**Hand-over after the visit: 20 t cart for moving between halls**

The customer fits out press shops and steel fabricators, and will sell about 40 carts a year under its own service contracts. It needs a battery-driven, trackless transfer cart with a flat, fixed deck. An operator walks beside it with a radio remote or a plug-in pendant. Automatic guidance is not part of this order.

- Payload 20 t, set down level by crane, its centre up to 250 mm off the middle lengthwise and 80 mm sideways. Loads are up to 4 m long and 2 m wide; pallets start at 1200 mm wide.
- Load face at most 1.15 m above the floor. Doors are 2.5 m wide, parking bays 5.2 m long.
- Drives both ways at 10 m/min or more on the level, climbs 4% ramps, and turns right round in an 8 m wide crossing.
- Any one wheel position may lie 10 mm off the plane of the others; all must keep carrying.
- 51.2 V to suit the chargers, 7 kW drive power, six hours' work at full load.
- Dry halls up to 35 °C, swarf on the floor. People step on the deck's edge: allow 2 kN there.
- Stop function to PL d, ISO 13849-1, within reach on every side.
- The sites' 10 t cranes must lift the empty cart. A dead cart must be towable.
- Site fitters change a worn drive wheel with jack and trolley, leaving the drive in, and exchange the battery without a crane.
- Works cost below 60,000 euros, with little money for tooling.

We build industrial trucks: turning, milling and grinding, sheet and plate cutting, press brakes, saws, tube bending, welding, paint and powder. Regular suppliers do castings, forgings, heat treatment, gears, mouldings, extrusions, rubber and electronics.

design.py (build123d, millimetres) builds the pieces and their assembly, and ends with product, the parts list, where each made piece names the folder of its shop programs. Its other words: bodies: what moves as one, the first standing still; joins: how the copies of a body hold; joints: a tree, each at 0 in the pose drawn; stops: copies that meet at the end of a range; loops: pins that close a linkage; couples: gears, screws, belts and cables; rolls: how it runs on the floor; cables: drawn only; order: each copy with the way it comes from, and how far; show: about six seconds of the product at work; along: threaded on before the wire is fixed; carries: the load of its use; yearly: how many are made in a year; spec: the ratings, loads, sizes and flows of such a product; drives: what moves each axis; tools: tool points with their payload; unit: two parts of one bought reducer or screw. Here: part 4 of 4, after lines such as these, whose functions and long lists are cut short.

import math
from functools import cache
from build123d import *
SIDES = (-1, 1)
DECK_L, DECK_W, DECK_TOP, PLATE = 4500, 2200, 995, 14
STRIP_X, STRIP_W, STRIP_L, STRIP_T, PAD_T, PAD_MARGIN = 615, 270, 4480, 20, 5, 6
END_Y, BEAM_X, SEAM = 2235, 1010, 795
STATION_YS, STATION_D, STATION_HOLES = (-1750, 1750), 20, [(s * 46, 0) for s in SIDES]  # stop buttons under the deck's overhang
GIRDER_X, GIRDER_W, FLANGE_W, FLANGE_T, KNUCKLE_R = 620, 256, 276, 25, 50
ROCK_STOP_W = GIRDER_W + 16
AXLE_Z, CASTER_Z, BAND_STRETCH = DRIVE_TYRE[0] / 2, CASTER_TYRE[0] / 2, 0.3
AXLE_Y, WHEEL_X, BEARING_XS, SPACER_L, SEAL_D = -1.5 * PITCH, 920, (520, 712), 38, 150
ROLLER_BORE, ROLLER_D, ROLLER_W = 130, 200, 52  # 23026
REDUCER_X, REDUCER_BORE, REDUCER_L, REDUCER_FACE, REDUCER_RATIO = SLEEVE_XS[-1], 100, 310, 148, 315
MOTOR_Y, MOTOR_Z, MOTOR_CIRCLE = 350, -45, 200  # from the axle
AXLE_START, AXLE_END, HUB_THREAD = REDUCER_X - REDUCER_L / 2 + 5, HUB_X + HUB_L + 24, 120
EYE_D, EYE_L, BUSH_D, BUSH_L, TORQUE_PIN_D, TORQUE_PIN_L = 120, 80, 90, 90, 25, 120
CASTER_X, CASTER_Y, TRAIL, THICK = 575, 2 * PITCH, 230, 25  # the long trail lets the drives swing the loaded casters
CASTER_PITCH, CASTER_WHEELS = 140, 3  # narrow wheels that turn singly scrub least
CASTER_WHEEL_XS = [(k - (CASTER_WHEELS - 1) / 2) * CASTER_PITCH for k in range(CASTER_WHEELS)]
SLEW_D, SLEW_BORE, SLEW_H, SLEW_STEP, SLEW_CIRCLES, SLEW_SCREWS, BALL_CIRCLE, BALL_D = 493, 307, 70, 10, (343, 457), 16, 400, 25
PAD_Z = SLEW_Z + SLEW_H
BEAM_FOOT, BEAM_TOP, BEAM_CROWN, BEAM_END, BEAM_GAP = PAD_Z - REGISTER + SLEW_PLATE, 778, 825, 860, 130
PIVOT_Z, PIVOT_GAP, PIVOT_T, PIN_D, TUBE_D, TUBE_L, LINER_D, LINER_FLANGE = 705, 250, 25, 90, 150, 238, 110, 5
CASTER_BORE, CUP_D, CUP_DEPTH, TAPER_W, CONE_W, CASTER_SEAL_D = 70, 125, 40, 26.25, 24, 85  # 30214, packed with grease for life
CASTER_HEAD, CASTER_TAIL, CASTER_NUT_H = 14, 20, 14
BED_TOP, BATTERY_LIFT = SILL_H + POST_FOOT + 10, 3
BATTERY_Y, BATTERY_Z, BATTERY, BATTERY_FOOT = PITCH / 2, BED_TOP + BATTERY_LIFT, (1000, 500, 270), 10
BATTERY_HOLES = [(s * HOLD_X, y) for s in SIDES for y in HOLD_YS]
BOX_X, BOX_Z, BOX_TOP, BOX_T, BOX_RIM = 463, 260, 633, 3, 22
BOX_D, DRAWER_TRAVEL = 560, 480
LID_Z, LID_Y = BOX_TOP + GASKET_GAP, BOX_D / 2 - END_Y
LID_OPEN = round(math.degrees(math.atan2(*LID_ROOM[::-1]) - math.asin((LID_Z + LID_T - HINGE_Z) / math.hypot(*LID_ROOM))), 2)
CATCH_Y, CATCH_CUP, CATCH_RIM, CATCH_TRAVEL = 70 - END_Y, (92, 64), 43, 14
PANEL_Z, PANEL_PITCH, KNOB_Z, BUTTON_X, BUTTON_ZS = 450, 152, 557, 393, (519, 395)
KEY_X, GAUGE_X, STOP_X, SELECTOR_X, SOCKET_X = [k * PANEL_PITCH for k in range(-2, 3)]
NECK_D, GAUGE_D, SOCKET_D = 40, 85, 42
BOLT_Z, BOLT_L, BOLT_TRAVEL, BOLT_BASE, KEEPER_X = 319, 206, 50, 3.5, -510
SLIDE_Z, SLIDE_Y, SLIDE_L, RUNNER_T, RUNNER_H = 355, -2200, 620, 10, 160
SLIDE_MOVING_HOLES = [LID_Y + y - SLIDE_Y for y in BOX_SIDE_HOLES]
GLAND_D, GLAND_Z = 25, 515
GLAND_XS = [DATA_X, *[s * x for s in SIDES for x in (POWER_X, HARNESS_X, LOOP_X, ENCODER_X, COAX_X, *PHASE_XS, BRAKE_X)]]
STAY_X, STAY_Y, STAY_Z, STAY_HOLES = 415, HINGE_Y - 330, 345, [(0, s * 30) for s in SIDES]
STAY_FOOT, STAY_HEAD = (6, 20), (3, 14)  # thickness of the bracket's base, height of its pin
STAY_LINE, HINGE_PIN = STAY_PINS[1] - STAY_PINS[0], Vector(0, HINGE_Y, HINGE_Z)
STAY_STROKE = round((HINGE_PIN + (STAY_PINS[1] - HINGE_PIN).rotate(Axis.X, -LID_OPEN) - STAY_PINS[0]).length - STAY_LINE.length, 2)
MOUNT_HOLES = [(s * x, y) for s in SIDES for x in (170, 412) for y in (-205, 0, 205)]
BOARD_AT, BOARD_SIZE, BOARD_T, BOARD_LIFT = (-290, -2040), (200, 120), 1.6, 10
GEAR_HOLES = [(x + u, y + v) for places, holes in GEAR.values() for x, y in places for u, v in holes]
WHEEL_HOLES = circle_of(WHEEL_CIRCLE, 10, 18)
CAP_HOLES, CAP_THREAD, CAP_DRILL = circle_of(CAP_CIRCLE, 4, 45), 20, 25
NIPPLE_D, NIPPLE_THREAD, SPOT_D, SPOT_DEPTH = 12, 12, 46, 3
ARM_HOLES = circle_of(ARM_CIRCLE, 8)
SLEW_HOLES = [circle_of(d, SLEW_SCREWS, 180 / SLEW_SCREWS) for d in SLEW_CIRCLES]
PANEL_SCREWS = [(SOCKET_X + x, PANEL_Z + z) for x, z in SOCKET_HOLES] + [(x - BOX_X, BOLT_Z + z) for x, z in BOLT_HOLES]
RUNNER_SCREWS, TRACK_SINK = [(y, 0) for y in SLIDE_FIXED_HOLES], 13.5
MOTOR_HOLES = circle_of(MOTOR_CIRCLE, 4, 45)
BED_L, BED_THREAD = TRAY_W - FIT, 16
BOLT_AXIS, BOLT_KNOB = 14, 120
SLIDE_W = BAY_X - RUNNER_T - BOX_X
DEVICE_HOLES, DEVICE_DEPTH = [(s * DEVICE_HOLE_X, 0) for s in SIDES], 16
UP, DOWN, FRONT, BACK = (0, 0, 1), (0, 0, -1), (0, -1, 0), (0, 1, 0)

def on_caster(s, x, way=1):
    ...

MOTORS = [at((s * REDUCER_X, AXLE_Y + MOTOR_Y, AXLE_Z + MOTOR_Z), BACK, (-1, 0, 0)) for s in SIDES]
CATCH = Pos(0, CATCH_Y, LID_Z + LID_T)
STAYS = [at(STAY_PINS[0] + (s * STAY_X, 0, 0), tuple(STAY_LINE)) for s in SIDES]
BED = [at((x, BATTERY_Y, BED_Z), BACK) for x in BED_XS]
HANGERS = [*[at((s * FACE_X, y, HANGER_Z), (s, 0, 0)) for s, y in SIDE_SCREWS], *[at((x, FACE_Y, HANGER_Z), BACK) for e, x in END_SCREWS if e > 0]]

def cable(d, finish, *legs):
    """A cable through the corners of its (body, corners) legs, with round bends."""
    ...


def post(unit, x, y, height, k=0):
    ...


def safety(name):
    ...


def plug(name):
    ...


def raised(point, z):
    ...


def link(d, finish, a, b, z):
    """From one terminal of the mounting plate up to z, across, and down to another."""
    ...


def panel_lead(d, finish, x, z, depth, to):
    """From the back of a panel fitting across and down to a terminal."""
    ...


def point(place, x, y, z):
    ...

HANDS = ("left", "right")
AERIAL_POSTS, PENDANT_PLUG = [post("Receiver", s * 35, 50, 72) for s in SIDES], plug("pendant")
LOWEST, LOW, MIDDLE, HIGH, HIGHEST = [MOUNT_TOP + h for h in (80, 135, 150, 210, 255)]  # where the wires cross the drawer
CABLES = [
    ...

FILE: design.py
    *[panel_lead(5, "grey", BUTTON_X, z, 60, end) for z, end in zip(BUTTON_ZS, (safety("reset"), plug("horn")))],
    panel_lead(8, "yellow", SOCKET_X, PANEL_Z + 12, 30, safety("pendant")),
    link(6, "yellow", post("Receiver", 0, -50, 72), safety("radio"), LOW),
    cable(8, "grey", ("drawer", [(SOCKET_X, 30 - END_Y, PANEL_Z), (SOCKET_X, PENDANT_PLUG[1], PANEL_Z), (SOCKET_X - 100, PENDANT_PLUG[1], PANEL_Z - 35),
                                 raised(PENDANT_PLUG, PANEL_Z - 35), PENDANT_PLUG])),
    link(8, "grey", post("Receiver", -30, -50, 72), plug("radio"), LOW - 7),
]


# Product


def of(name, count, group=0):
    """The copies of a piece, count at a time."""
    return [f"{name}-{group * count + k + 1}" for k in range(count)]


def pick(group, *names):
    """One group's copies of several pieces; a name may come with its count in a group."""
    return [copy for n in names for copy in (of(*n, group) if isinstance(n, tuple) else of(n, 1, group))]


def made(names, material, finish):
    return {n: {"folder": n.lower().replace(" ", "_"), "material": material, "finish": finish} for n in names.split(", ")}


def standard(names, size, finish="zinc steel"):
    return {n: {"bought": size, "finish": finish} for n in names.split(", ")}


def bought(what, *parts):
    return {n: {"bought": what, "material": material, "finish": finish, "grams": grams, **({"threads": threads} if threads else {})}
            for n, material, finish, grams, *threads in parts}


def thread(male, d, pitch, start, end, at=(0, 0), axis="z"):
    k = "xyz".index(axis)
    return {"male": male, "d": d, "pitch": pitch, "from": [*at[:k], start, *at[k:]], "to": [*at[:k], end, *at[k:]]}


def joined(how, ones, others):
    return [[a, b, how] for a in ones for b in others]


def paired(how, ones, others):
    return [[a, b, how] for a, b in zip(ones, others)]


def joint(name, kind, on, moves, place, axis, **words):
    return {"name": name, "type": kind, "on": on, "moves": moves, "at": list(place), "axis": list(axis), **words}


def end_stops(name, travel, between):
    return [{"joint": name, "at": end, "between": between} for end in (0, travel)]


def put(copies, way=None, travel=120):
    return {"put": [copies] if isinstance(copies, str) else copies, **({"from": list(way), "travel": travel} if way else {})}


def led(copies, *moves):
    return {"put": copies, "path": [list(move) for move in moves]}


def group(name, steps, way, travel):
    return [{"group": name, "steps": steps}, put("@" + name, way, travel)]


def sideways(s):
    return (s, 0, 0)


YELLOW, GREY, GEAR_GREY, DARK, BLACK, BLUE = "#f8cc08 paint", "#414755 paint", "#6f767e paint", "#26282b paint", "#161616 paint", "#3d5f86 paint"
S235, S355, C45, RACE, STAINLESS = "mild steel S235", "structural steel S355", "steel C45", "bearing steel 100Cr6", "stainless steel 304"
PLASTIC, INSULATOR = "PA6-GF30", "PBT-GF30 V0"
NECK, GLAND_THREAD, NIPPLE = thread(True, NECK_D, 1.5, 0, -14), thread(True, GLAND_D, 1.5, 0, -14), thread(True, NIPPLE_D, 1.75, 0, -7)
DEVICE_THREADS = [thread(False, 5, 0.8, 0, DEVICE_DEPTH, h) for h in DEVICE_HOLES]
REDUCER_THREADS = [*[thread(False, 16, 2, s * REDUCER_FACE, s * (REDUCER_FACE - 30), h, "x") for s in SIDES for h in ARM_HOLES],
                   *[thread(False, 12, 1.75, MOTOR_Y, MOTOR_Y - 22, (x, MOTOR_Z + z), "y") for x, z in MOTOR_HOLES]]
MOTOR_FIXED = ("Motor housing", "Motor stator", ("Motor bearing", 2), "Brake pressure plate", "Brake coil", "Brake release", "Release switch",
               "Fan cowl", "Encoder body")
MOTOR_TURNING = ("Motor rotor", "Brake hub", "Brake disc", "Motor fan", "Encoder disc")
DRIVE_WHEEL = ("Wheel centre", "Drive tyre", "Drive tyre band")
AXLE_TURNING = ("Drive axle", "Reducer key", "Reducer output", "End plate", "End bolt", "Wheel key", "Drive hub", "Hub locknut", "Axle locknut",
                ("Axle sleeve", 2), ("Roller bearing inner ring", 2), ("Wheel bolt", len(WHEEL_HOLES)))
SWITCHGEAR = pick(0, ("Motor controller", 2), "Main fuse", "Negative bar", ("Contactor", 2), "Safety controller", "Terminal rail", "Converter", "Radio receiver")
PANEL_UNITS = [pick(0, "Key switch", "Panel key", "Key ring", "Spare key"), ["Charge gauge-1"], pick(0, "Emergency stop switch", "Emergency stop button"),
               pick(0, "Selector", "Selector knob"), *[pick(k, "Push button", "Button cap") for k in (0, 1)],
               pick(0, "Pendant socket", "Socket insert"), ["Pull knob-1"]]
ROCK_EDGE = (SEAM - PIVOT_Z, GIRDER_X + ROCK_STOP_W / 2)  # from the pivot to the outer edge of a stop
ROCK = round(math.degrees(math.atan2(*ROCK_EDGE) - math.asin((BEAM_TOP - PIVOT_Z) / math.hypot(*ROCK_EDGE))), 2)
CROSS_FLANGES, END_WEBS = of("Cross flange", 2) + of("Tray flange", 2), ["End web-1", "Rear end web-1"]
GLANDS, CASTER_COUNT, PANEL_COUNT = len(GLAND_XS), 2 * CASTER_WHEELS, len(PANEL_SCREWS)
HANGER_POSTS = [*[name for k in (0, 1) for name in (f"Corner post-{2 * k + 1}", *[p for p in of("Side post", 5, k) for _ in SIDES], f"Corner post-{2 * k + 2}")],
                "Side post-11", "Corner post-2", "Side post-11", "Corner post-4"]

FRAME_STEPS = [
    put("Deck-1"), put(of("Girder web", 4) + of("Deck stringer", 2), DOWN, 600),
    put(of("Girder diaphragm", 6) + of("Outrigger", 12) + of("Lifting block", 4), DOWN, 600),
    put(of("Cross web", 8) + of("Pivot web", 2), DOWN, 1000), put("Pivot boss-1", FRONT), put("Pivot boss-2", BACK),
    put(of("Cable sleeve", 3), FRONT, 200), put(of("Conduit", 2), BACK, 4000), put(of("Inner end web", 2), DOWN, 300),
    put("Cable comb-1", BACK), put(of("Girder flange", 2), DOWN, 600), put(CROSS_FLANGES, DOWN, 500),
    put(of("Overhang flange", 4) + of("Rock stop", 2), DOWN, 400), put(of("End flange", 2), DOWN, 400),
    *[put(f"Side rail-{k + 1}", sideways(s), 200) for k, s in enumerate(SIDES)], put("End web-1", FRONT), put("Rear end web-1", BACK),
    *[put(f"Ledge-{k + 1}", sideways(s), 200) for k, s in enumerate(SIDES)], put(of("Towing lug", 2), BACK),
    put(of("Junction plate", 2) + of("Torque lug", 4) + of("Cable sleeve", 3, 1), DOWN, 750),
    put(of("Wheel seat", 4), DOWN, 400),
    put(of("Side post", 11) + of("Corner post", 4) + of("Bay post", 2) + of("Inner bay post", 2), DOWN, 750),
    put(of("Side sill", 2) + of("Short sill", 2) + ["Rear sill-1"] + of("Front sill", 2), DOWN, 200), put(of("Load strip", 2), UP)]

def bearing_unit(k, outer):
    s, n = SIDES[k], 2 * k + outer
    steps = [put(f"Bearing housing-{n + 1}"), put(f"Housing nipple-{n + 1}", DOWN),
             put(pick(n, "Roller bearing inner ring", "Roller bearing outer ring"), sideways(s))]
    for j, e in enumerate(SIDES):
        way, cap = sideways(s * e), 2 * n + j
        steps += [put(f"Locating ring-{2 * k + j + 1}", way)] * outer
        steps += group(f"seal cap {cap + 1}", [put(f"Seal cap-{cap + 1}"), put(f"Axle seal-{cap + 1}", sideways(-s * e))], way, 80)
        steps += [put(of("Cap bolt", len(CAP_HOLES), cap), way)]
    return [*group(f"bearing unit {n + 1}", steps, sideways(s if outer else -s), 510), put(f"Axle sleeve-{n + 1}", sideways(s if outer else -s), 410)]


def drive_steps(k):
    inward, outward = sideways(-SIDES[k]), sideways(SIDES[k])
    gear_motor = [put(pick(k, "Reducer housing", "Reducer output", "Reducer input")), put(pick(k, *MOTOR_FIXED, *MOTOR_TURNING), BACK),
                  *[led(of("Motor bolt", 2, 2 * k + j), (0, 38, 0), (0, 0, z)) for j, z in enumerate((250, -250))],
                  *group(f"torque arm {k + 1}", [put(f"Torque arm-{k + 1}"), put(f"Arm eye-{k + 1}", inward), put(f"Arm bush-{k + 1}", inward)], inward, 80),
                  put(of("Arm screw", len(ARM_HOLES), k), inward)]
    steps = [put(f"Drive axle-{k + 1}"), *bearing_unit(k, 1), put(f"Wheel key-{k + 1}", UP), put(f"Drive hub-{k + 1}", outward, 300),
             put(f"Hub locknut-{k + 1}", outward), *bearing_unit(k, 0), put(f"Axle locknut-{k + 1}", inward, 360), put(f"Reducer key-{k + 1}", UP),
             *group(f"gear motor {k + 1}", gear_motor, inward, 360), put(f"End plate-{k + 1}", inward), put(f"End bolt-{k + 1}", inward),
             put(of("Housing shim", 2, k), UP)]
    return [*group(f"{HANDS[k]} drive", steps, DOWN, 600), put(of("Housing bolt", 4, k), DOWN),
            led([f"Torque bolt-{k + 1}"], (SIDES[k] * 370, 0, 0), (0, 0, -500)), led([f"Torque nut-{k + 1}"], (-SIDES[k] * 32, 0, 0), (0, 0, -500)),
            put(pick(k, *DRIVE_WHEEL), outward, 400), put(of("Wheel bolt", len(WHEEL_HOLES), k), outward, 250)]


def caster_steps(k):
    steps = [put(f"Fork plate-{k + 1}"), put(of("Fork leg", 2, k), DOWN), put(f"Fork web-{k + 1}", DOWN, 350)]
    for n in range(CASTER_WHEELS * k, CASTER_WHEELS * (k + 1)):
        wheel = [put(f"Caster hub-{n + 1}"), put(pick(n, "Caster tyre", "Caster tyre band"), sideways(-1), 200)]
        for j, e in enumerate(SIDES):
            wheel += [put(f"{name}-{n + 1}", sideways(e), 200) for name in ("Distance tube", "Bearing shim")] * j
            wheel += [put(pick(2 * n + j, "Bearing cup", "Bearing cone"), sideways(e))]
            wheel += [put(f"{name}-{2 * n + j + 1}", sideways(e)) for name in ("Caster seal", "Seal ring")]
        steps += group(f"caster wheel {n + 1}", wheel, DOWN, 350)
    steps += [put(f"Caster axle-{k + 1}", sideways(-1), 600), put(f"Caster locknut-{k + 1}", sideways(1)),
              put(pick(k, "Slewing inner ring", "Slewing outer ring"), UP), put(of("Fork screw", SLEW_SCREWS, k), UP)]
    return [*group(f"{HANDS[k]} caster", steps, DOWN, 100), put(of("Pad screw", SLEW_SCREWS, k), UP, 80)]


def device_steps(n, parts, bracket, way):
    on_bracket = [put(parts), put(bracket, DOWN), put(of("Device screw", 2, n), DOWN)]
    return [put(of("Cover nut", 2, n), [-v for v in way]), *group(bracket.lower(), on_bracket, way, 200), put(of("Bracket screw", 2, n), way)]


def sensor_steps(n, way):
    return device_steps(n, pick(n, "Obstacle sensor", "Sensor window"), f"Sensor bracket-{n + 1}", way)


BALANCE_STEPS = [put("Balance plate-1"), put(of("Balance rib", 6) + ["Pivot tube-1"], BACK, 260), put("Balance plate-2", BACK),
                 put(of("Balance top flange", 2), UP),
                 *group("beam foot", [put("Balance bottom flange-1"), put(of("Caster pad", 2), DOWN)], DOWN, 100),
                 put("Pivot bush-1", FRONT), put("Pivot bush-2", BACK), put("Grease nipple-1", DOWN), *caster_steps(0), *caster_steps(1)]
PLATE_STEPS = [put("Mounting plate-1"), put(of("Board standoff", 6), UP),
               put(SWITCHGEAR + ["Logic board-1"], UP), put(of("Switchgear screw", len(GEAR_HOLES)) + of("Board screw", 6), UP)]
TRAY_STEPS = [put("Battery tray-1"), *[put(pick(n, "Bed roller", "Bed axle"), UP, 330) for n in range(len(BED))], put("Battery keeper-2", UP, 300),
              *[put(of("Bed screw", len(BED), k) + of("Tray wall bolt", 2, 2 * k + 1), (0, e, 0)) for k, e in enumerate(SIDES)]]
STATION_STEPS = [step for n, way in enumerate([*[sideways(s) for s in SIDES for _ in STATION_YS], BACK])
                 for step in (put(pick(n, "Stop station", "Emergency stop mushroom"), way), put(of("Station screw", 2, n), way))]
LID_STEPS = [put("Lid-1"), put(of("Clinch nut", 4, 1), FRONT), put(of("Catch nut", 4), DOWN), put(of("Stay stud", 4), UP), put("Lid gasket-1", DOWN),
             *[put(pick(k, "Stay head", "Stay rod", "Stay tube", "Stay foot"), DOWN) for k in (0, 1)], put(of("Stay nut", 4), DOWN, 12)]
CATCH_TILT = 20  # the catch goes in tongue first
CATCH_STEP = {**led(pick(0, "Catch body", "Catch slider"), (0, 40, 40 * math.tan(math.radians(CATCH_TILT))), (0, 0, 60)),
              "turn": {"at": list(point(CATCH, 0, -CATCH_RIM, 0)), "axis": [1, 0, 0], "angle": CATCH_TILT}}
DRAWER_STEPS = [
    put("Box shell-1"), *[put(f"Box side-{k + 1}", sideways(s)) for k, s in enumerate(SIDES)],
    put(of("Clinch nut", 4), FRONT), put(of("Panel nut", PANEL_COUNT), BACK),
    *[step for k, s in enumerate(SIDES) for step in (put(pick(k, "Slide track", "Slide runner"), sideways(s)), put(of("Runner screw", 4, k), sideways(-s)),
                                                     put(f"Runner rail-{k + 1}", sideways(s)), put(of("Track screw", 4, k), sideways(s)))],
    *group("switchgear", PLATE_STEPS, UP, 400), put(of("Plate screw", len(MOUNT_HOLES)), DOWN), *[put(unit, FRONT, 140) for unit in PANEL_UNITS],
    put(of("Neck nut", 5) + ["Gauge nut-1", "Knob nut-1"], BACK), put(pick(0, "Bolt body", "Bolt rod"), FRONT, 15), put(of("Panel screw", PANEL_COUNT), FRONT, 15),
    put(of("Box gland", GLANDS), BACK), put(of("Box gland nut", GLANDS), FRONT, 30),
    {"group": "lid", "steps": LID_STEPS}, led(["@lid"], (0, 0, 45), (0, -40, 0), (0, 0, 320)),
    *[put(pick(k, "Hinge base", "Hinge leaf"), BACK) for k in (0, 1)], put(of("Hinge screw", 4) + of("Leaf screw", 4) + of("Stay screw", 4), BACK),
    CATCH_STEP, put(of("Catch screw", 4), UP)]
LEFT_COVER_STEPS = [put("Left cover-1"), *sensor_steps(0, FRONT), *device_steps(4, pick(0, "Beacon base", "Beacon lens"), "Beacon bracket-1", FRONT)]
RIGHT_COVER_STEPS = [put("Right cover-1"), put("Charge bracket-1", BACK), put(of("Connector nut", 2), DOWN), put("Charging connector-1", FRONT),
                     put(of("Connector bolt", 2), UP, 60), *sensor_steps(1, FRONT)]

product = {
    "name": "Pallet piggyback heavy-load AGV, 20 t trackless transfer cart",
    "yearly": 40,
    "pieces": {
        **made("Deck, Load strip, End web, Rear end web, End flange, Side rail, Ledge, Side post, Side sill, Short sill, Rear sill, Front sill, "
               "Corner post, Bay post, Inner bay post, Left cover, Right cover, Rear cover, Side cover, Charge bracket", S235, YELLOW),
        **made("Girder web, Girder flange, Girder diaphragm, Deck stringer, Outrigger, Cross web, Cross flange, Tray flange, Inner end web, "
               "Overhang flange, Rock stop, Wheel seat, Torque lug, Cable sleeve, Conduit, "
               "Cable comb, Junction plate", S235, DARK),
        **made("Pivot web, Pivot boss, Lifting block", S355, DARK),
        **made("Towing lug", S355, YELLOW),
        **made("Strip pad", "rubber NR", "black rubber"),
        **made("Balance plate, Balance rib, Balance top flange, Balance bottom flange, Caster pad, Pivot tube, Fork plate, Fork leg, Fork web, "
               "Torque arm, Arm eye, Seal cap", S355, GEAR_GREY),
        **made("Drive hub, Caster hub, Bearing housing", "ductile iron", GEAR_GREY),
        **made("Drive axle, Caster axle, Pivot pin", "alloy steel 42CrMo4", "steel"),  # bar bought quenched and tempered
        **made("Axle sleeve, Seal ring, Distance tube", C45, "steel"),
        **made("End plate, Pin keeper, Battery keeper", S235, "zinc steel"),
        **made("Pivot bush", "phosphor bronze", "bronze"),
        **made("Battery tray, Kick plate, Runner rail", S235, BLACK),
        **made("Box shell, Box side, Lid", "steel DC01", GREY),
        **made("Beacon bracket", "steel DC01", "#2f83d0 paint"),
        **made("Sensor bracket, Housing shim", STAINLESS, "stainless steel"),
        **made("Mounting plate", "aluminium 5052-H32", "aluminium"),
        **made("Logic board", "FR4", "green plastic"),
        **bought("drive wheel with press-on solid polyurethane tyre 22 x 12 x 16, 95 Shore A, 11600 kg at 6 km/h, on an iron centre 10 x 225",
                 ("Drive tyre", "TPU", "#4a3420 rubber", 34000), ("Drive tyre band", S235, "blackened steel", 33000),
                 ("Wheel centre", "ductile iron", GEAR_GREY, 78000)),
        **bought("press-on solid polyurethane tyre 16 1/4 x 5 x 11 1/4 on a steel band, 95 Shore A, 3600 kg at 6 km/h",
                 ("Caster tyre", "TPU", "#4a3420 rubber", 8800), ("Caster tyre band", S235, "blackened steel", 7500)),
        **bought("parallel key DIN 6885 A 32 x 18 x 200", ("Wheel key", C45, "steel", 870)),
        **bought("parallel key DIN 6885 A 28 x 16 x 280", ("Reducer key", C45, "steel", 960)),
        **bought("self-locking bearing nut M130 x 2", ("Axle locknut", C45, "blackened steel", 1600, thread(False, ROLLER_BORE, 2, 0, 21))),
        **bought("self-locking bearing nut M120 x 2", ("Hub locknut", C45, "blackened steel", 1080, thread(False, HUB_THREAD, 2, 0, 20))),
        **bought("self-locking bearing nut M70 x 2", ("Caster locknut", C45, "blackened steel", 280, thread(False, CASTER_BORE, 2, 0, CASTER_NUT_H))),
        **bought("spherical roller bearing 23026, 130 x 200 x 52",
                 ("Roller bearing inner ring", RACE, "steel", 3900), ("Roller bearing outer ring", RACE, "steel", 2100)),
        **bought("locating ring FRB 5/200", ("Locating ring", C45, "steel", 190)),
        **bought("tapered roller bearing 30214, 70 x 125 x 26.25", ("Bearing cone", RACE, "steel", 850), ("Bearing cup", RACE, "steel", 400)),
        **bought("shim ring 70 x 80, picked from 0.5 to 2", ("Bearing shim", C45, "steel", 9)),
        **bought("radial shaft seal 150 x 170 x 12", ("Axle seal", "rubber NBR", "black rubber", 100)),
        **bought("radial shaft seal 85 x 125 x 12", ("Caster seal", "rubber NBR", "black rubber", 95)),
        **bought("grease nipple DIN 71412 A M12", ("Grease nipple", C45, "zinc steel", 12, NIPPLE)),
        **bought("angle grease nipple DIN 71412 C M12", ("Housing nipple", C45, "zinc steel", 28, NIPPLE)),
        **bought("sealed four-point slewing bearing 307 x 493 x 70, balls 25 on 400, static 720 kN axial or 66 kN m tilting",
                 ("Slewing inner ring", "alloy steel 42CrMo4", "steel", 24000),
                 ("Slewing outer ring", "alloy steel 42CrMo4", "steel", 27000, *[thread(False, 16, 2, SLEW_H, SLEW_STEP, h) for h in SLEW_HOLES[1]])),
        **bought("rubber bush 25 x 90 x 90 with steel sleeve", ("Arm bush", "rubber NR", "black rubber", 1750)),
        **bought("shoulder screw ISO 7379 25 x 120, M20",
                 ("Torque bolt", "alloy steel 42CrMo4", "blackened steel", 640, thread(True, 20, 2.5, -TORQUE_PIN_L, -TORQUE_PIN_L - 27))),
        **bought("helical-bevel reducer with a helical first stage, 315:1, 10000 N m, 16000 N m momentary, hollow shaft 100",
                 ("Reducer housing", "cast iron", BLUE, 215000, *REDUCER_THREADS),
                 ("Reducer output", "case-hardening steel 16MnCr5", "steel", 75000), ("Reducer input", "case-hardening steel 16MnCr5", "steel", 4000)),
        **bought("AC traction motor 48 V 3.5 kW, 22 N m to 1500 rpm, 3000 rpm at most, 45 N m for 30 s, with spring brake 25 N m 24 V, "
                 "lockable hand release with positive-opening switch, and incremental encoder",
                 ("Motor housing", "aluminium A380", BLUE, 9500), ("Motor stator", "copper", "copper", 15000), ("Motor rotor", C45, "steel", 11500),
                 ("Motor bearing", RACE, "steel", 200), ("Brake hub", C45, "blackened steel", 160), ("Brake disc", "phenolic laminate", "brown plastic", 220),
                 ("Brake pressure plate", C45, "zinc steel", 1150), ("Brake coil", C45, "zinc steel", 4000),
                 ("Brake release", S235, "zinc steel", 620), ("Release switch", PLASTIC, "#c0281e plastic", 90), ("Motor fan", "PP", "black plastic", 110),
                 ("Fan cowl", "steel DC01", BLUE, 1500), ("Encoder body", "aluminium 6061-T6", "aluminium", 170), ("Encoder disc", STAINLESS, "steel", 50)),
        **bought("LiFePO4 battery pack 51.2 V 400 Ah with BMS protection, fuse and thermistors",
                 ("Battery", "steel DC01", "#2f7d46 paint", 205000, *[thread(False, 12, 1.75, BATTERY_FOOT, 0, h) for h in BATTERY_HOLES])),
        **bought("conveyor roller 50 x 2 on ball bearings, 160 kg, axle 14 tapped M8", ("Bed roller", S235, "zinc steel", 1400),
                 ("Bed axle", S235, "steel", 640, *[thread(False, 8, 1.25, s * BED_L / 2, s * (BED_L / 2 - BED_THREAD)) for s in SIDES])),
        **bought("emergency stop station 24 V 6 A, latching, two positive-opening contacts, IP65",
                 ("Stop station", "PC", "#f2c200 plastic", 160), ("Emergency stop mushroom", "PC", "#e0222e plastic", 20)),
        **bought("spring pin ISO 8752 8 x 20", ("Cover pin", "stainless spring steel 301", "stainless steel", 5)),
        **bought("slotted shim 50 x 50, picked from 0.5 to 4", ("Bay shim", STAINLESS, "blackened steel", 33)),
        **bought("self-adhesive hollow seal 10 x 5 of EPDM sponge, joined to a frame, 0.03 N a mm of length", ("Lid gasket", "foam", "black foam", 40)),
        **bought("hexagon spacer M3 x 10, male and female",
                 ("Board standoff", "brass C360", "nickel", 2, thread(True, 3, 0.5, 0, -6), thread(False, 3, 0.5, BOARD_LIFT, 2))),
        **bought("junction box 200 x 150 x 80 IP65 with terminals, glands and horn 24 V", ("Junction box", "PC", "light grey plastic", 950)),
        **bought("split cable gland M25 x 1.5, inserts 4 to 15", *[(n, "PA6", "black plastic", 25, GLAND_THREAD) for n in ("Comb gland", "Box gland")]),
        **bought("split gland nut M25 x 1.5",
                 *[(n, "PA6", "black plastic", 4, thread(False, GLAND_D, 1.5, 0, 6)) for n in ("Comb gland nut", "Box gland nut", "Aerial nut")]),
        **bought("barbed push-in edge bush for 3 inch pipe", ("Sleeve bush", "rubber EPDM", "black rubber", 14)),
        **bought("barbed push-in edge bush for 1 1/4 inch pipe", ("Conduit bush", "rubber EPDM", "black rubber", 6)),
        **bought("panel nut M40 x 1.5", ("Neck nut", PLASTIC, "black plastic", 8, thread(False, NECK_D, 1.5, 0, 6))),
        **bought("panel nut M85 x 2", ("Gauge nut", PLASTIC, "black plastic", 18, thread(False, GAUGE_D, 2, 0, 6))),
        **bought("laser obstacle sensor 24 V 2 W, 0.1 to 3 m",
                 ("Obstacle sensor", "PC", "black plastic", 300, *DEVICE_THREADS), ("Sensor window", "PC", "#e01818 plastic", 3)),
        **bought("LED beacon 24 V 5 W", ("Beacon base", "PC", "black plastic", 260, *DEVICE_THREADS), ("Beacon lens", "PC", "#8e1015 plastic", 110)),
        **bought("two-pole charging connector 320 A with pilot contact", ("Charging connector", "PC", "#b9bcc2 plastic", 420)),
        **bought("heavy telescopic slide 76 x 19 x 620, 200 kg, with end stops and lock-out",
                 ("Slide track", "steel DC01", "blackened steel", 2400, *[thread(False, 6, 1, 0, 7, h) for h in RUNNER_SCREWS]),
                 ("Slide runner", "steel DC01", "blackened steel", 2200, *[thread(False, 6, 1, SLIDE_W, 12, (x, 0)) for x in SLIDE_MOVING_HOLES])),
        **bought("flush slide catch with spring", ("Catch body", STAINLESS, "chrome", 260), ("Catch slider", STAINLESS, "chrome", 120)),
        **bought("offset hinge 70 x 60 with 8 mm pin", ("Hinge base", STAINLESS, "steel", 150), ("Hinge leaf", STAINLESS, "steel", 95)),
        **bought("self-locking telescopic lid stay 500 N, with its brackets",
                 ("Stay foot", STAINLESS, "steel", 100, *[thread(False, 5, 0.8, 0, STAY_FOOT[0], h) for h in STAY_HOLES]),
                 ("Stay tube", STAINLESS, "steel", 300), ("Stay rod", STAINLESS, "steel", 200), ("Stay head", STAINLESS, "steel", 55)),
        **bought("sliding bolt 200 mm with friction spring", ("Bolt body", STAINLESS, "chrome", 520), ("Bolt rod", STAINLESS, "chrome", 290)),
        **bought("keeper for a sliding bolt", ("Bolt keeper", STAINLESS, "chrome", 85)),
        **bought("key switch 60 V 10 A with two keys", ("Key switch", PLASTIC, "#23262c plastic", 160, NECK),
                 ("Panel key", "nickel silver", "#23262c plastic", 25), ("Key ring", STAINLESS, "chrome", 4), ("Spare key", "nickel silver", "chrome", 18)),
        **bought("battery gauge and hour meter 48 V, 85 mm", ("Charge gauge", "PC", "black plastic", 230, thread(True, GAUGE_D, 2, 0, -14))),
        **bought("emergency stop disconnect switch 80 V 250 A with two auxiliary contacts",
                 ("Emergency stop switch", PLASTIC, "black plastic", 480, NECK), ("Emergency stop button", PLASTIC, "#e0222e plastic", 60)),
        **bought("two-pole changeover selector switch 24 V 6 A, remote or pendant",
                 ("Selector", "zinc", "chrome", 170, NECK), ("Selector knob", PLASTIC, "black plastic", 25)),
        **bought("push button 24 V", ("Push button", PLASTIC, "black plastic", 110, NECK), ("Button cap", "PC", "#ecd927 plastic", 10)),
        **bought("twelve-pole flanged socket 5 A for the pendant",
                 ("Pendant socket", "aluminium 6061-T6", "chrome", 130), ("Socket insert", INSULATOR, "black plastic", 30)),
        **bought("five-lobe knob M12", ("Pull knob", PLASTIC, "black plastic", 95, thread(True, 12, 1.75, 0, -20))),
        **bought("stub aerial 433 MHz, screw mount", ("Aerial", "PC", "black plastic", 40, GLAND_THREAD)),
        **bought("AC motor controller 48 V 275 A with CAN", ("Motor controller", "aluminium A380", "#26282c plastic", 2700)),
        **bought("fuse 250 A 80 V in a holder with screwed hood", ("Main fuse", INSULATOR, "#d9d4c4 plastic", 220)),
        **bought("three-stud bus bar 250 A with screwed hood", ("Negative bar", INSULATOR, "black plastic", 240)),
        **bought("main contactor 80 V 250 A with mirror contact, coil 24 V 12 W with suppressor", ("Contactor", INSULATOR, "black plastic", 750)),
        **bought("safety controller 24 V 8 W, PL e, 24 safe inputs, 4 test pulse outputs, 4 relay outputs 6 A", ("Safety controller", "PC V0", "#f2c200 plastic", 520)),
        **bought("35 mm rail with a fused terminal 6 A and two six-way distribution blocks", ("Terminal rail", "PA6 V0", "grey plastic", 260)),
        **bought("DC-DC converter 48 V to 24 V 200 W", ("Converter", "aluminium 6063-T6", "aluminium", 800)),
        **bought("radio remote receiver 24 V with two stop relays, PL d, and two aerial inputs", ("Radio receiver", "PC", "#e8a317 plastic", 600)),
        **standard("Connector bolt", "ISO4017 M6x55"),
        **standard("Runner bolt", "ISO4017 M10x20"),
        **standard("Tray wall bolt", "ISO4017 M10x25"),
        **standard("Cap bolt, Kick bolt", "ISO4017 M10x30"),
        **standard("Motor bolt, Keeper bolt", "ISO4017 M12x35"),
        **standard("Battery bolt", "ISO4017 M12x40"),
        **standard("Battery washer", "ISO7089 M12"),
        **standard("Tray bolt", "ISO4017 M16x35"),
        **standard("Tray washer", "ISO7089 M16"),
        **standard("End bolt", "ISO4017 M20x50"),
        **standard("Wheel bolt", "ISO4017 M20x70"),
        **standard("Housing bolt", "ISO4017 M24x80"),
        **standard("Arm screw", "ISO4762 M16x50", "blackened steel"),
        **standard("Pad screw", "ISO4762 M16x70", "blackened steel"),
        **standard("Fork screw", "ISO4762 M16x90", "blackened steel"),
        **standard("Board screw", "ISO7380 M3x8"),
        **standard("Catch screw", "ISO7380 M4x8"),
        **standard("Panel screw", "ISO7380 M4x10"),
        **standard("Keeper screw", "ISO7380 M4x12"),
        **standard("Bracket screw, Leaf screw, Stay screw", "ISO7380 M5x10"),
        **standard("Hinge screw, Station screw", "ISO7380 M5x12"),
        **standard("Device screw", "ISO7380 M5x16"),
        **standard("Runner screw", "ISO7380 M6x10"),
        **standard("Junction screw, Plate screw", "ISO7380 M6x12"),
        **standard("Switchgear screw", "ISO7380 M6x16"),
        **standard("Bed screw", "ISO7380 M8x20"),
        **standard("End cover screw, Side cover screw", "ISO7380 M10x16"),
        **standard("Track screw", "ISO10642 M6x16"),
        **standard("Stay nut", "ISO7040 M5"),
        **standard("Kick nut", "ISO7040 M10"),
        **standard("Knob nut", "ISO7040 M12"),
        **standard("Torque nut", "ISO7040 M20"),
        **standard("Catch nut, Panel nut", "CLINCH M4"),
        **standard("Clinch nut, Cover nut", "CLINCH M5"),
        **standard("Connector nut", "CLINCH M6"),
        **standard("Stay stud", "STUD M5x12", GREY)},  # flush, and coated with the lid
    "bodies": {
        "frame": ["Deck-1"],
        **{f"{hand} wheel": pick(k, *AXLE_TURNING, *DRIVE_WHEEL) for k, hand in enumerate(HANDS)},
        **{f"{hand} rotor": pick(k, "Reducer input", *MOTOR_TURNING) for k, hand in enumerate(HANDS)},
        "balance beam": pick(0, ("Balance plate", 2), ("Balance rib", 6), ("Balance top flange", 2), "Balance bottom flange", ("Caster pad", 2),
                             "Pivot tube", ("Pivot bush", 2), "Grease nipple", ("Slewing outer ring", 2), ("Pad screw", 2 * SLEW_SCREWS)),
        **{f"{hand} fork": pick(k, "Fork plate", ("Fork leg", 2), "Fork web", "Slewing inner ring", ("Fork screw", SLEW_SCREWS), "Caster axle", "Caster locknut",
                                ("Distance tube", CASTER_WHEELS), ("Bearing shim", CASTER_WHEELS), ("Seal ring", CASTER_COUNT), ("Bearing cone", CASTER_COUNT))
           for k, hand in enumerate(HANDS)},
        **{f"caster wheel {n + 1}": pick(n, "Caster hub", "Caster tyre", "Caster tyre band", ("Bearing cup", 2), ("Caster seal", 2)) for n in range(CASTER_COUNT)},
        **{f"bed roller {n + 1}": pick(n, "Bed roller") for n in range(len(BED))},
        "drawer": [*SWITCHGEAR, *[copy for unit in PANEL_UNITS for copy in unit],
                   *pick(0, "Box shell", ("Box side", 2), ("Slide runner", 2), ("Runner screw", 8), ("Hinge base", 2), ("Clinch nut", 4), ("Hinge screw", 4),
                         ("Stay foot", 2), ("Stay screw", 4), ("Neck nut", 5), "Gauge nut", "Knob nut", "Bolt body",
                         ("Panel screw", PANEL_COUNT), ("Panel nut", PANEL_COUNT),
                         ("Box gland", GLANDS), ("Box gland nut", GLANDS), "Mounting plate", ("Plate screw", len(MOUNT_HOLES)),
                         ("Switchgear screw", len(GEAR_HOLES)), ("Board standoff", 6), "Logic board", ("Board screw", 6))],
        "lid": pick(0, "Lid", "Lid gasket", "Catch body", ("Catch screw", 4), ("Catch nut", 4), ("Hinge leaf", 2), ("Leaf screw", 4),
                    ("Stay head", 2), ("Stay stud", 4), ("Stay nut", 4)) + of("Clinch nut", 4, 1),
        **{f"{hand} stay {part}": pick(k, f"Stay {part}") for k, hand in enumerate(HANDS) for part in ("tube", "rod")},
        "catch": ["Catch slider-1"],
        "bolt": ["Bolt rod-1"]},
    "joins": [
        # MAG fillets, 8 mm on the frame and dressed flush under the covers, 18 mm outside the balance plates at the caster pads; TIG on the box's corners.
        # Where frame plates cross or butt in further places, they are welded there too
        *joined("weld", ["Deck-1"], pick(0, ("Load strip", 2), ("Girder web", 4), ("Deck stringer", 2), ("Cross web", 8), ("Pivot web", 2),
                                         ("Inner end web", 2), ("Side rail", 2), ("Outrigger", 12), ("Lifting block", 4)) + END_WEBS),
        *joined("weld", of("Girder web", 4), of("Cross web", 8) + of("Pivot web", 2)), *joined("weld", of("Deck stringer", 2), of("Pivot web", 2)),
        *[j for k in (0, 1) for j in (
            *joined("weld", of("Girder web", 2, k), pick(k, "Girder flange", ("Girder diaphragm", 3), ("Overhang flange", 2), "Rock stop")),
            *joined("weld", [f"Girder web-{3 * k + 1}", f"Side rail-{k + 1}"], of("Outrigger", 6, k)),
            *joined("weld", [f"Girder web-{3 * k + 1}"], of("Lifting block", 2, k)),
            *joined("weld", of("Girder flange", 1, k), CROSS_FLANGES + of("Wheel seat", 2, k) + [f"Cable sleeve-{4 + k}"]),
            *joined("weld", of("Side rail", 1, k), pick(k, "Ledge") + END_WEBS),
            *joined("weld", of("Ledge", 1, k), pick(k, ("Side post", 5), ("Corner post", 2), "Junction plate")),
            *joined("weld", of("Short sill", 1, k), [f"Side post-{5 * k + 1}", f"Corner post-{2 * k + 1}"]),
            *joined("weld", of("Side sill", 1, k), of("Side post", 5, k)[1:] + [f"Corner post-{2 * k + 2}"]),
            *[j for n in range(4) for j in joined("weld", [f"Side post-{5 * k + n + 1}"], of("Cross web", 2, n))],
            *joined("weld", of("Front sill", 1, k), [f"Corner post-{2 * k + 1}", f"Bay post-{k + 1}"]),
            *paired("weld", pick(k, "Bay post", "Inner bay post"), ["End flange-1", f"Overhang flange-{2 * k + 1}"]),
            *joined("weld", of("End flange", 1, k), [END_WEBS[k], f"Inner end web-{k + 1}"]),
            *joined("weld", of("Conduit", 1, k), ["Cross web-1", "Pivot web-2"]),
            *joined("weld", of("Fork leg", 2, k), pick(k, "Fork plate", "Fork web")),
            *joined("weld", of("Balance plate", 1, k),
                    pick(0, ("Balance rib", 6), ("Balance top flange", 2), "Balance bottom flange", ("Caster pad", 2), "Pivot tube")),
            *joined("press", of("Drive axle", 1, k), pick(k, ("Roller bearing inner ring", 2), "Drive hub")))],
        *[j for n, flange in enumerate(CROSS_FLANGES) for j in joined("weld", [flange], of("Cross web", 2, n))],
        *joined("weld", of("Cable sleeve", 3), of("Cross web", 2, 1)), ["Cable sleeve-6", "Girder flange-2", "weld"],
        *joined("weld", ["Rear sill-1"], ["Corner post-2", "Corner post-4", "Side post-11"]),
        *joined("weld", ["Rear end web-1"], ["Side post-11", *of("Towing lug", 2)]), *paired("weld", of("Arm eye", 2), of("Torque arm", 2)),
        *joined("weld", ["Cross flange-2"], of("Torque lug", 4)), *paired("weld", of("Pivot boss", 2), of("Pivot web", 2)),
        ["Cable comb-1", "Cross web-2", "weld"], *joined("weld", ["Balance bottom flange-1"], of("Caster pad", 2)),
        ["Charge bracket-1", "Right cover-1", "weld"], *joined("weld", ["Box shell-1"], of("Box side", 2)),
        *paired("glue", of("Strip pad", 2), of("Load strip", 2)), ["Lid gasket-1", "Lid-1", "glue"],
        *paired("press", of("Caster tyre band", CASTER_COUNT), of("Caster hub", CASTER_COUNT)),
        *paired("press", of("Axle seal", 8), of("Seal cap", 8)), *paired("press", of("Arm bush", 2), of("Arm eye", 2)),
        *[j for n in range(CASTER_COUNT) for j in joined("press", of("Caster hub", 1, n), pick(n, ("Bearing cup", 2), ("Caster seal", 2)))],
        *joined("press", ["Pivot tube-1"], of("Pivot bush", 2)),
        *paired("press", of("Cable sleeve", 6) * 2 + of("Conduit", 2) * 2, of("Sleeve bush", 12) + of("Conduit bush", 4)),
        *paired("press", HANGER_POSTS, of("Cover pin", len(HANGERS))),
        # Clinch nuts and studs hold by the sheet that flows into their knurl and groove
        *joined("press", ["Box shell-1"], of("Clinch nut", 4) + of("Panel nut", PANEL_COUNT)),
        *joined("press", ["Lid-1"], of("Clinch nut", 4, 1) + of("Catch nut", 4) + of("Stay stud", 4)),
        *joined("press", ["Charge bracket-1"], of("Connector nut", 2)),
        *[j for n, sheet in enumerate(("Left cover-1", "Right cover-1", "Rear cover-1", "Rear cover-2", "Left cover-1"))
          for j in joined("press", [sheet], of("Cover nut", 2, n))]],
    "joints": [
        *[joint(f"{hand} wheel", "hinge", "frame", f"{hand} wheel", (s * WHEEL_X, AXLE_Y, AXLE_Z), sideways(1)) for s, hand in zip(SIDES, HANDS)],
        *[joint(f"{hand} rotor", "hinge", "frame", f"{hand} rotor", point(p, 0, 0, 150), BACK) for p, hand in zip(MOTORS, HANDS)],
        joint("balance", "hinge", "frame", "balance beam", (0, CASTER_Y, PIVOT_Z), BACK, range=[-ROCK, ROCK], holds_by="load"),  # follows an uneven floor
        *[joint(f"{hand} swivel", "hinge", "balance beam", f"{hand} fork", (s * CASTER_X, CASTER_Y, PAD_Z - SLEW_H / 2), UP) for s, hand in zip(SIDES, HANDS)],
        *[joint(f"caster wheel {n}", "hinge", f"{hand} fork", f"caster wheel {n}", on_caster(s, x).position, sideways(1))
          for k, (s, hand) in enumerate(zip(SIDES, HANDS)) for n, x in enumerate(CASTER_WHEEL_XS, CASTER_WHEELS * k + 1)],
        *[joint(f"bed roller {n + 1}", "hinge", "frame", f"bed roller {n + 1}", p.position, BACK) for n, p in enumerate(BED)],
        joint("drawer", "slide", "frame", "drawer", (0, LID_Y, SLIDE_Z), FRONT, range=[0, DRAWER_TRAVEL], after={"bolt": BOLT_TRAVEL},
              holds_by=["Slide runner-1", "Slide track-1"]),  # the slides lock when they are right out
        joint("bolt", "slide", "drawer", "bolt", (-BOX_X, -END_Y - BOLT_AXIS, BOLT_Z), sideways(1), range=[0, BOLT_TRAVEL], holds_by=["Bolt rod-1", "Bolt body-1"]),
        joint("lid", "hinge", "drawer", "lid", HINGE_PIN, sideways(-1), range=[0, LID_OPEN], holds_by=["Stay rod-1", "Stay tube-1"],
              after={"bolt": BOLT_TRAVEL, "drawer": DRAWER_TRAVEL, "catch": CATCH_TRAVEL}),  # both stays lock at 50 degrees; lifting it further frees them
        joint("catch", "slide", "lid", "catch", (0, CATCH_Y, LID_Z), BACK, range=[0, CATCH_TRAVEL]),  # the catch's own spring returns it
        *[j for p, hand in zip(STAYS, HANDS) for j in (
            joint(f"{hand} stay foot", "hinge", "drawer", f"{hand} stay tube", p.position, sideways(1)),  # it swings only as the lid takes it
            joint(f"{hand} stay", "slide", f"{hand} stay tube", f"{hand} stay rod", p.position, STAY_LINE.normalized(), range=[0, STAY_STROKE]))]],
    "loops": [{"between": [f"{hand} stay rod", "lid"], "at": list(point(p, 0, 0, STAY_LINE.length)), "axis": [1, 0, 0]} for p, hand in zip(STAYS, HANDS)],
    "stops": [
        *[{"joint": "balance", "at": -s * ROCK, "between": ["Balance plate-1", f"Rock stop-{k + 1}"]} for k, s in enumerate(SIDES)],
        *end_stops("drawer", DRAWER_TRAVEL, ["Slide runner-1", "Slide track-1"]),
        *end_stops("bolt", BOLT_TRAVEL, ["Bolt rod-1", "Bolt body-1"]),
        *end_stops("catch", CATCH_TRAVEL, ["Catch slider-1", "Catch body-1"]),
        {"joint": "lid", "at": LID_OPEN, "between": ["Lid-1", "End web-1"]}],
    "couples": [{"follows": f"{hand} rotor", "drive": f"{hand} wheel", "ratio": REDUCER_RATIO, "between": pick(k, "Reducer input", "Reducer output"),
                 "unit": True} for k, hand in enumerate(HANDS)],
    # 22.3 N m x 315 x 0.92, and twice that at 170 A, up to 8.4 m/min; above that the field is weakened, and the torque falls to two thirds
    # Swinging the casters from rest under a centred 20 t, at a friction of 0.6, takes 31 to 38 kN m, or 6100 to 6800 N m at each wheel with its
    # tyre's scrub. In the worst corner of the load zone, at 0.8, it takes 57 kN m, or 9600 N m, and the lighter wheel uses four fifths of its grip.
    "drives": [{"joint": f"{hand} wheel", "by": pick(k, "Motor stator", "Motor rotor"), "rated": 6400, "peak": 12800, "speed": 43, "brake": True}
               for k, hand in enumerate(HANDS)],
    # The controllers hold a turn to 5 degrees a second, which is 0.3 m/s at the tail.
    "rolls": {"along": [0, -1, 0], "wheels": [*[[f"{hand} wheel", f"Drive tyre-{k + 1}"] for k, hand in enumerate(HANDS)],
                                              *[[f"caster wheel {n}", f"Caster tyre-{n}"] for n in range(1, CASTER_COUNT + 1)]]},
    "tools": [{"on": "Deck-1", "at": [0, 0, DECK_TOP], "payload_kg": 20000}],  # the load lies 25 higher, on the two pads
    "carries": [{"on": of("Strip pad", 2), "newtons": 196200}],
    "cables": CABLES,

    "order": [  # what comes from below goes in with the frame on its back or on stands
        *FRAME_STEPS, *[led(pick(k, ("Sleeve bush", 6), ("Conduit bush", 2)), (0, 30 * e, 0), (0, 0, -950)) for k, e in enumerate(SIDES)],
        *[put(copies, sideways(s), 200) for k, s in enumerate(SIDES) for copies in (of("Junction box", 1, k), of("Junction screw", 4, k))],
        put(of("Comb gland", GLANDS), DOWN),
        led(of("Comb gland nut", GLANDS), (0, 0, 25), (0, 80, 0), (0, 0, -600)),
        *STATION_STEPS, *[led([f"Aerial-{k + 1}"], (0, 0, 20), (s * 120, 0, 0)) for k, s in enumerate(SIDES)],
        *[led([f"Aerial nut-{k + 1}"], (0, 0, -30), (s * 120, 0, 0)) for k, s in enumerate(SIDES)],
        *drive_steps(0), *drive_steps(1),
        *group("balance beam", BALANCE_STEPS, DOWN, 850), put("Pivot pin-1", BACK, 400), put("Pin keeper-1", DOWN), put(of("Keeper bolt", 2), BACK),
        *group("battery tray", TRAY_STEPS, DOWN, 500), put(of("Tray washer", 6), DOWN), put(of("Tray bolt", 6), DOWN),
        led(["Battery-1"], (0, 0, -BATTERY_LIFT), (-1700, 0, 0)),
        put("Battery keeper-1", sideways(-1), 700), *[put(of("Tray wall bolt", 2, 2 * k), (0, e, 0), 40) for k, e in enumerate(SIDES)],
        *[led(of(name, 2, k), (0, 0, 50), (s * 700, 0, 0)) for name in ("Battery washer", "Battery bolt") for k, s in enumerate(SIDES)],
        put("Kick plate-1", FRONT), put(of("Bay shim", 4), BACK),
        *[step for k, s in enumerate(SIDES) for step in (put(of("Kick bolt", 2, k), sideways(s)), put(of("Kick nut", 2, k), sideways(-s)))],
        *group("left cover", LEFT_COVER_STEPS, FRONT, 200), *group("right cover", RIGHT_COVER_STEPS, FRONT, 200), put(of("End cover screw", 8), FRONT),
        *group("drawer", DRAWER_STEPS, FRONT, 750),
        *[led(of("Bay shim", 4, 1 + k), (0, 100, 0), (s * 20, 0, 0), (0, 0, -500)) for k, s in enumerate(SIDES)],
        *[put(of("Runner bolt", 4, k), sideways(s)) for k, s in enumerate(SIDES)],
        put("Bolt keeper-1", sideways(-1), 60), put(of("Keeper screw", 2), FRONT),
        *[put(of("Cover pin", 12, k), sideways(s)) for k, s in enumerate(SIDES)], put(of("Cover pin", 4, 6), BACK),
        *[step for k in (0, 1) for step in group(f"rear cover {k + 1}", [put(f"Rear cover-{k + 1}"), *sensor_steps(2 + k, BACK)], BACK, 200)],
        put(of("End cover screw", 8, 1), BACK),
        *[step for k, s in enumerate(SIDES) for step in (put(of("Side cover", 6, k), sideways(s)), put(of("Side cover screw", 24, k), sideways(s)))],
        put(of("Strip pad", 2), UP)],
    "show": [
        {"light": True, "seconds": 0.3}, {"move": {"roll": 1300}, "seconds": 2},
        {"move": {"roll": 500, "left swivel": 180, "right swivel": -180}, "seconds": 1.5},
        {"move": {"roll": 0}, "seconds": 1},
        {"move": {"bolt": BOLT_TRAVEL}, "seconds": 0.3}, {"move": {"drawer": DRAWER_TRAVEL}, "seconds": 0.8},
        {"move": {"catch": CATCH_TRAVEL}, "seconds": 0.2}, {"move": {"lid": 50}, "seconds": 0.7}],
    "spec": {"size": [DECK_W, None, DECK_TOP + STRIP_T + PAD_T], "grams": 7900000, "volts": 51.2, "watts": 7000, "run_hours": 6},
}
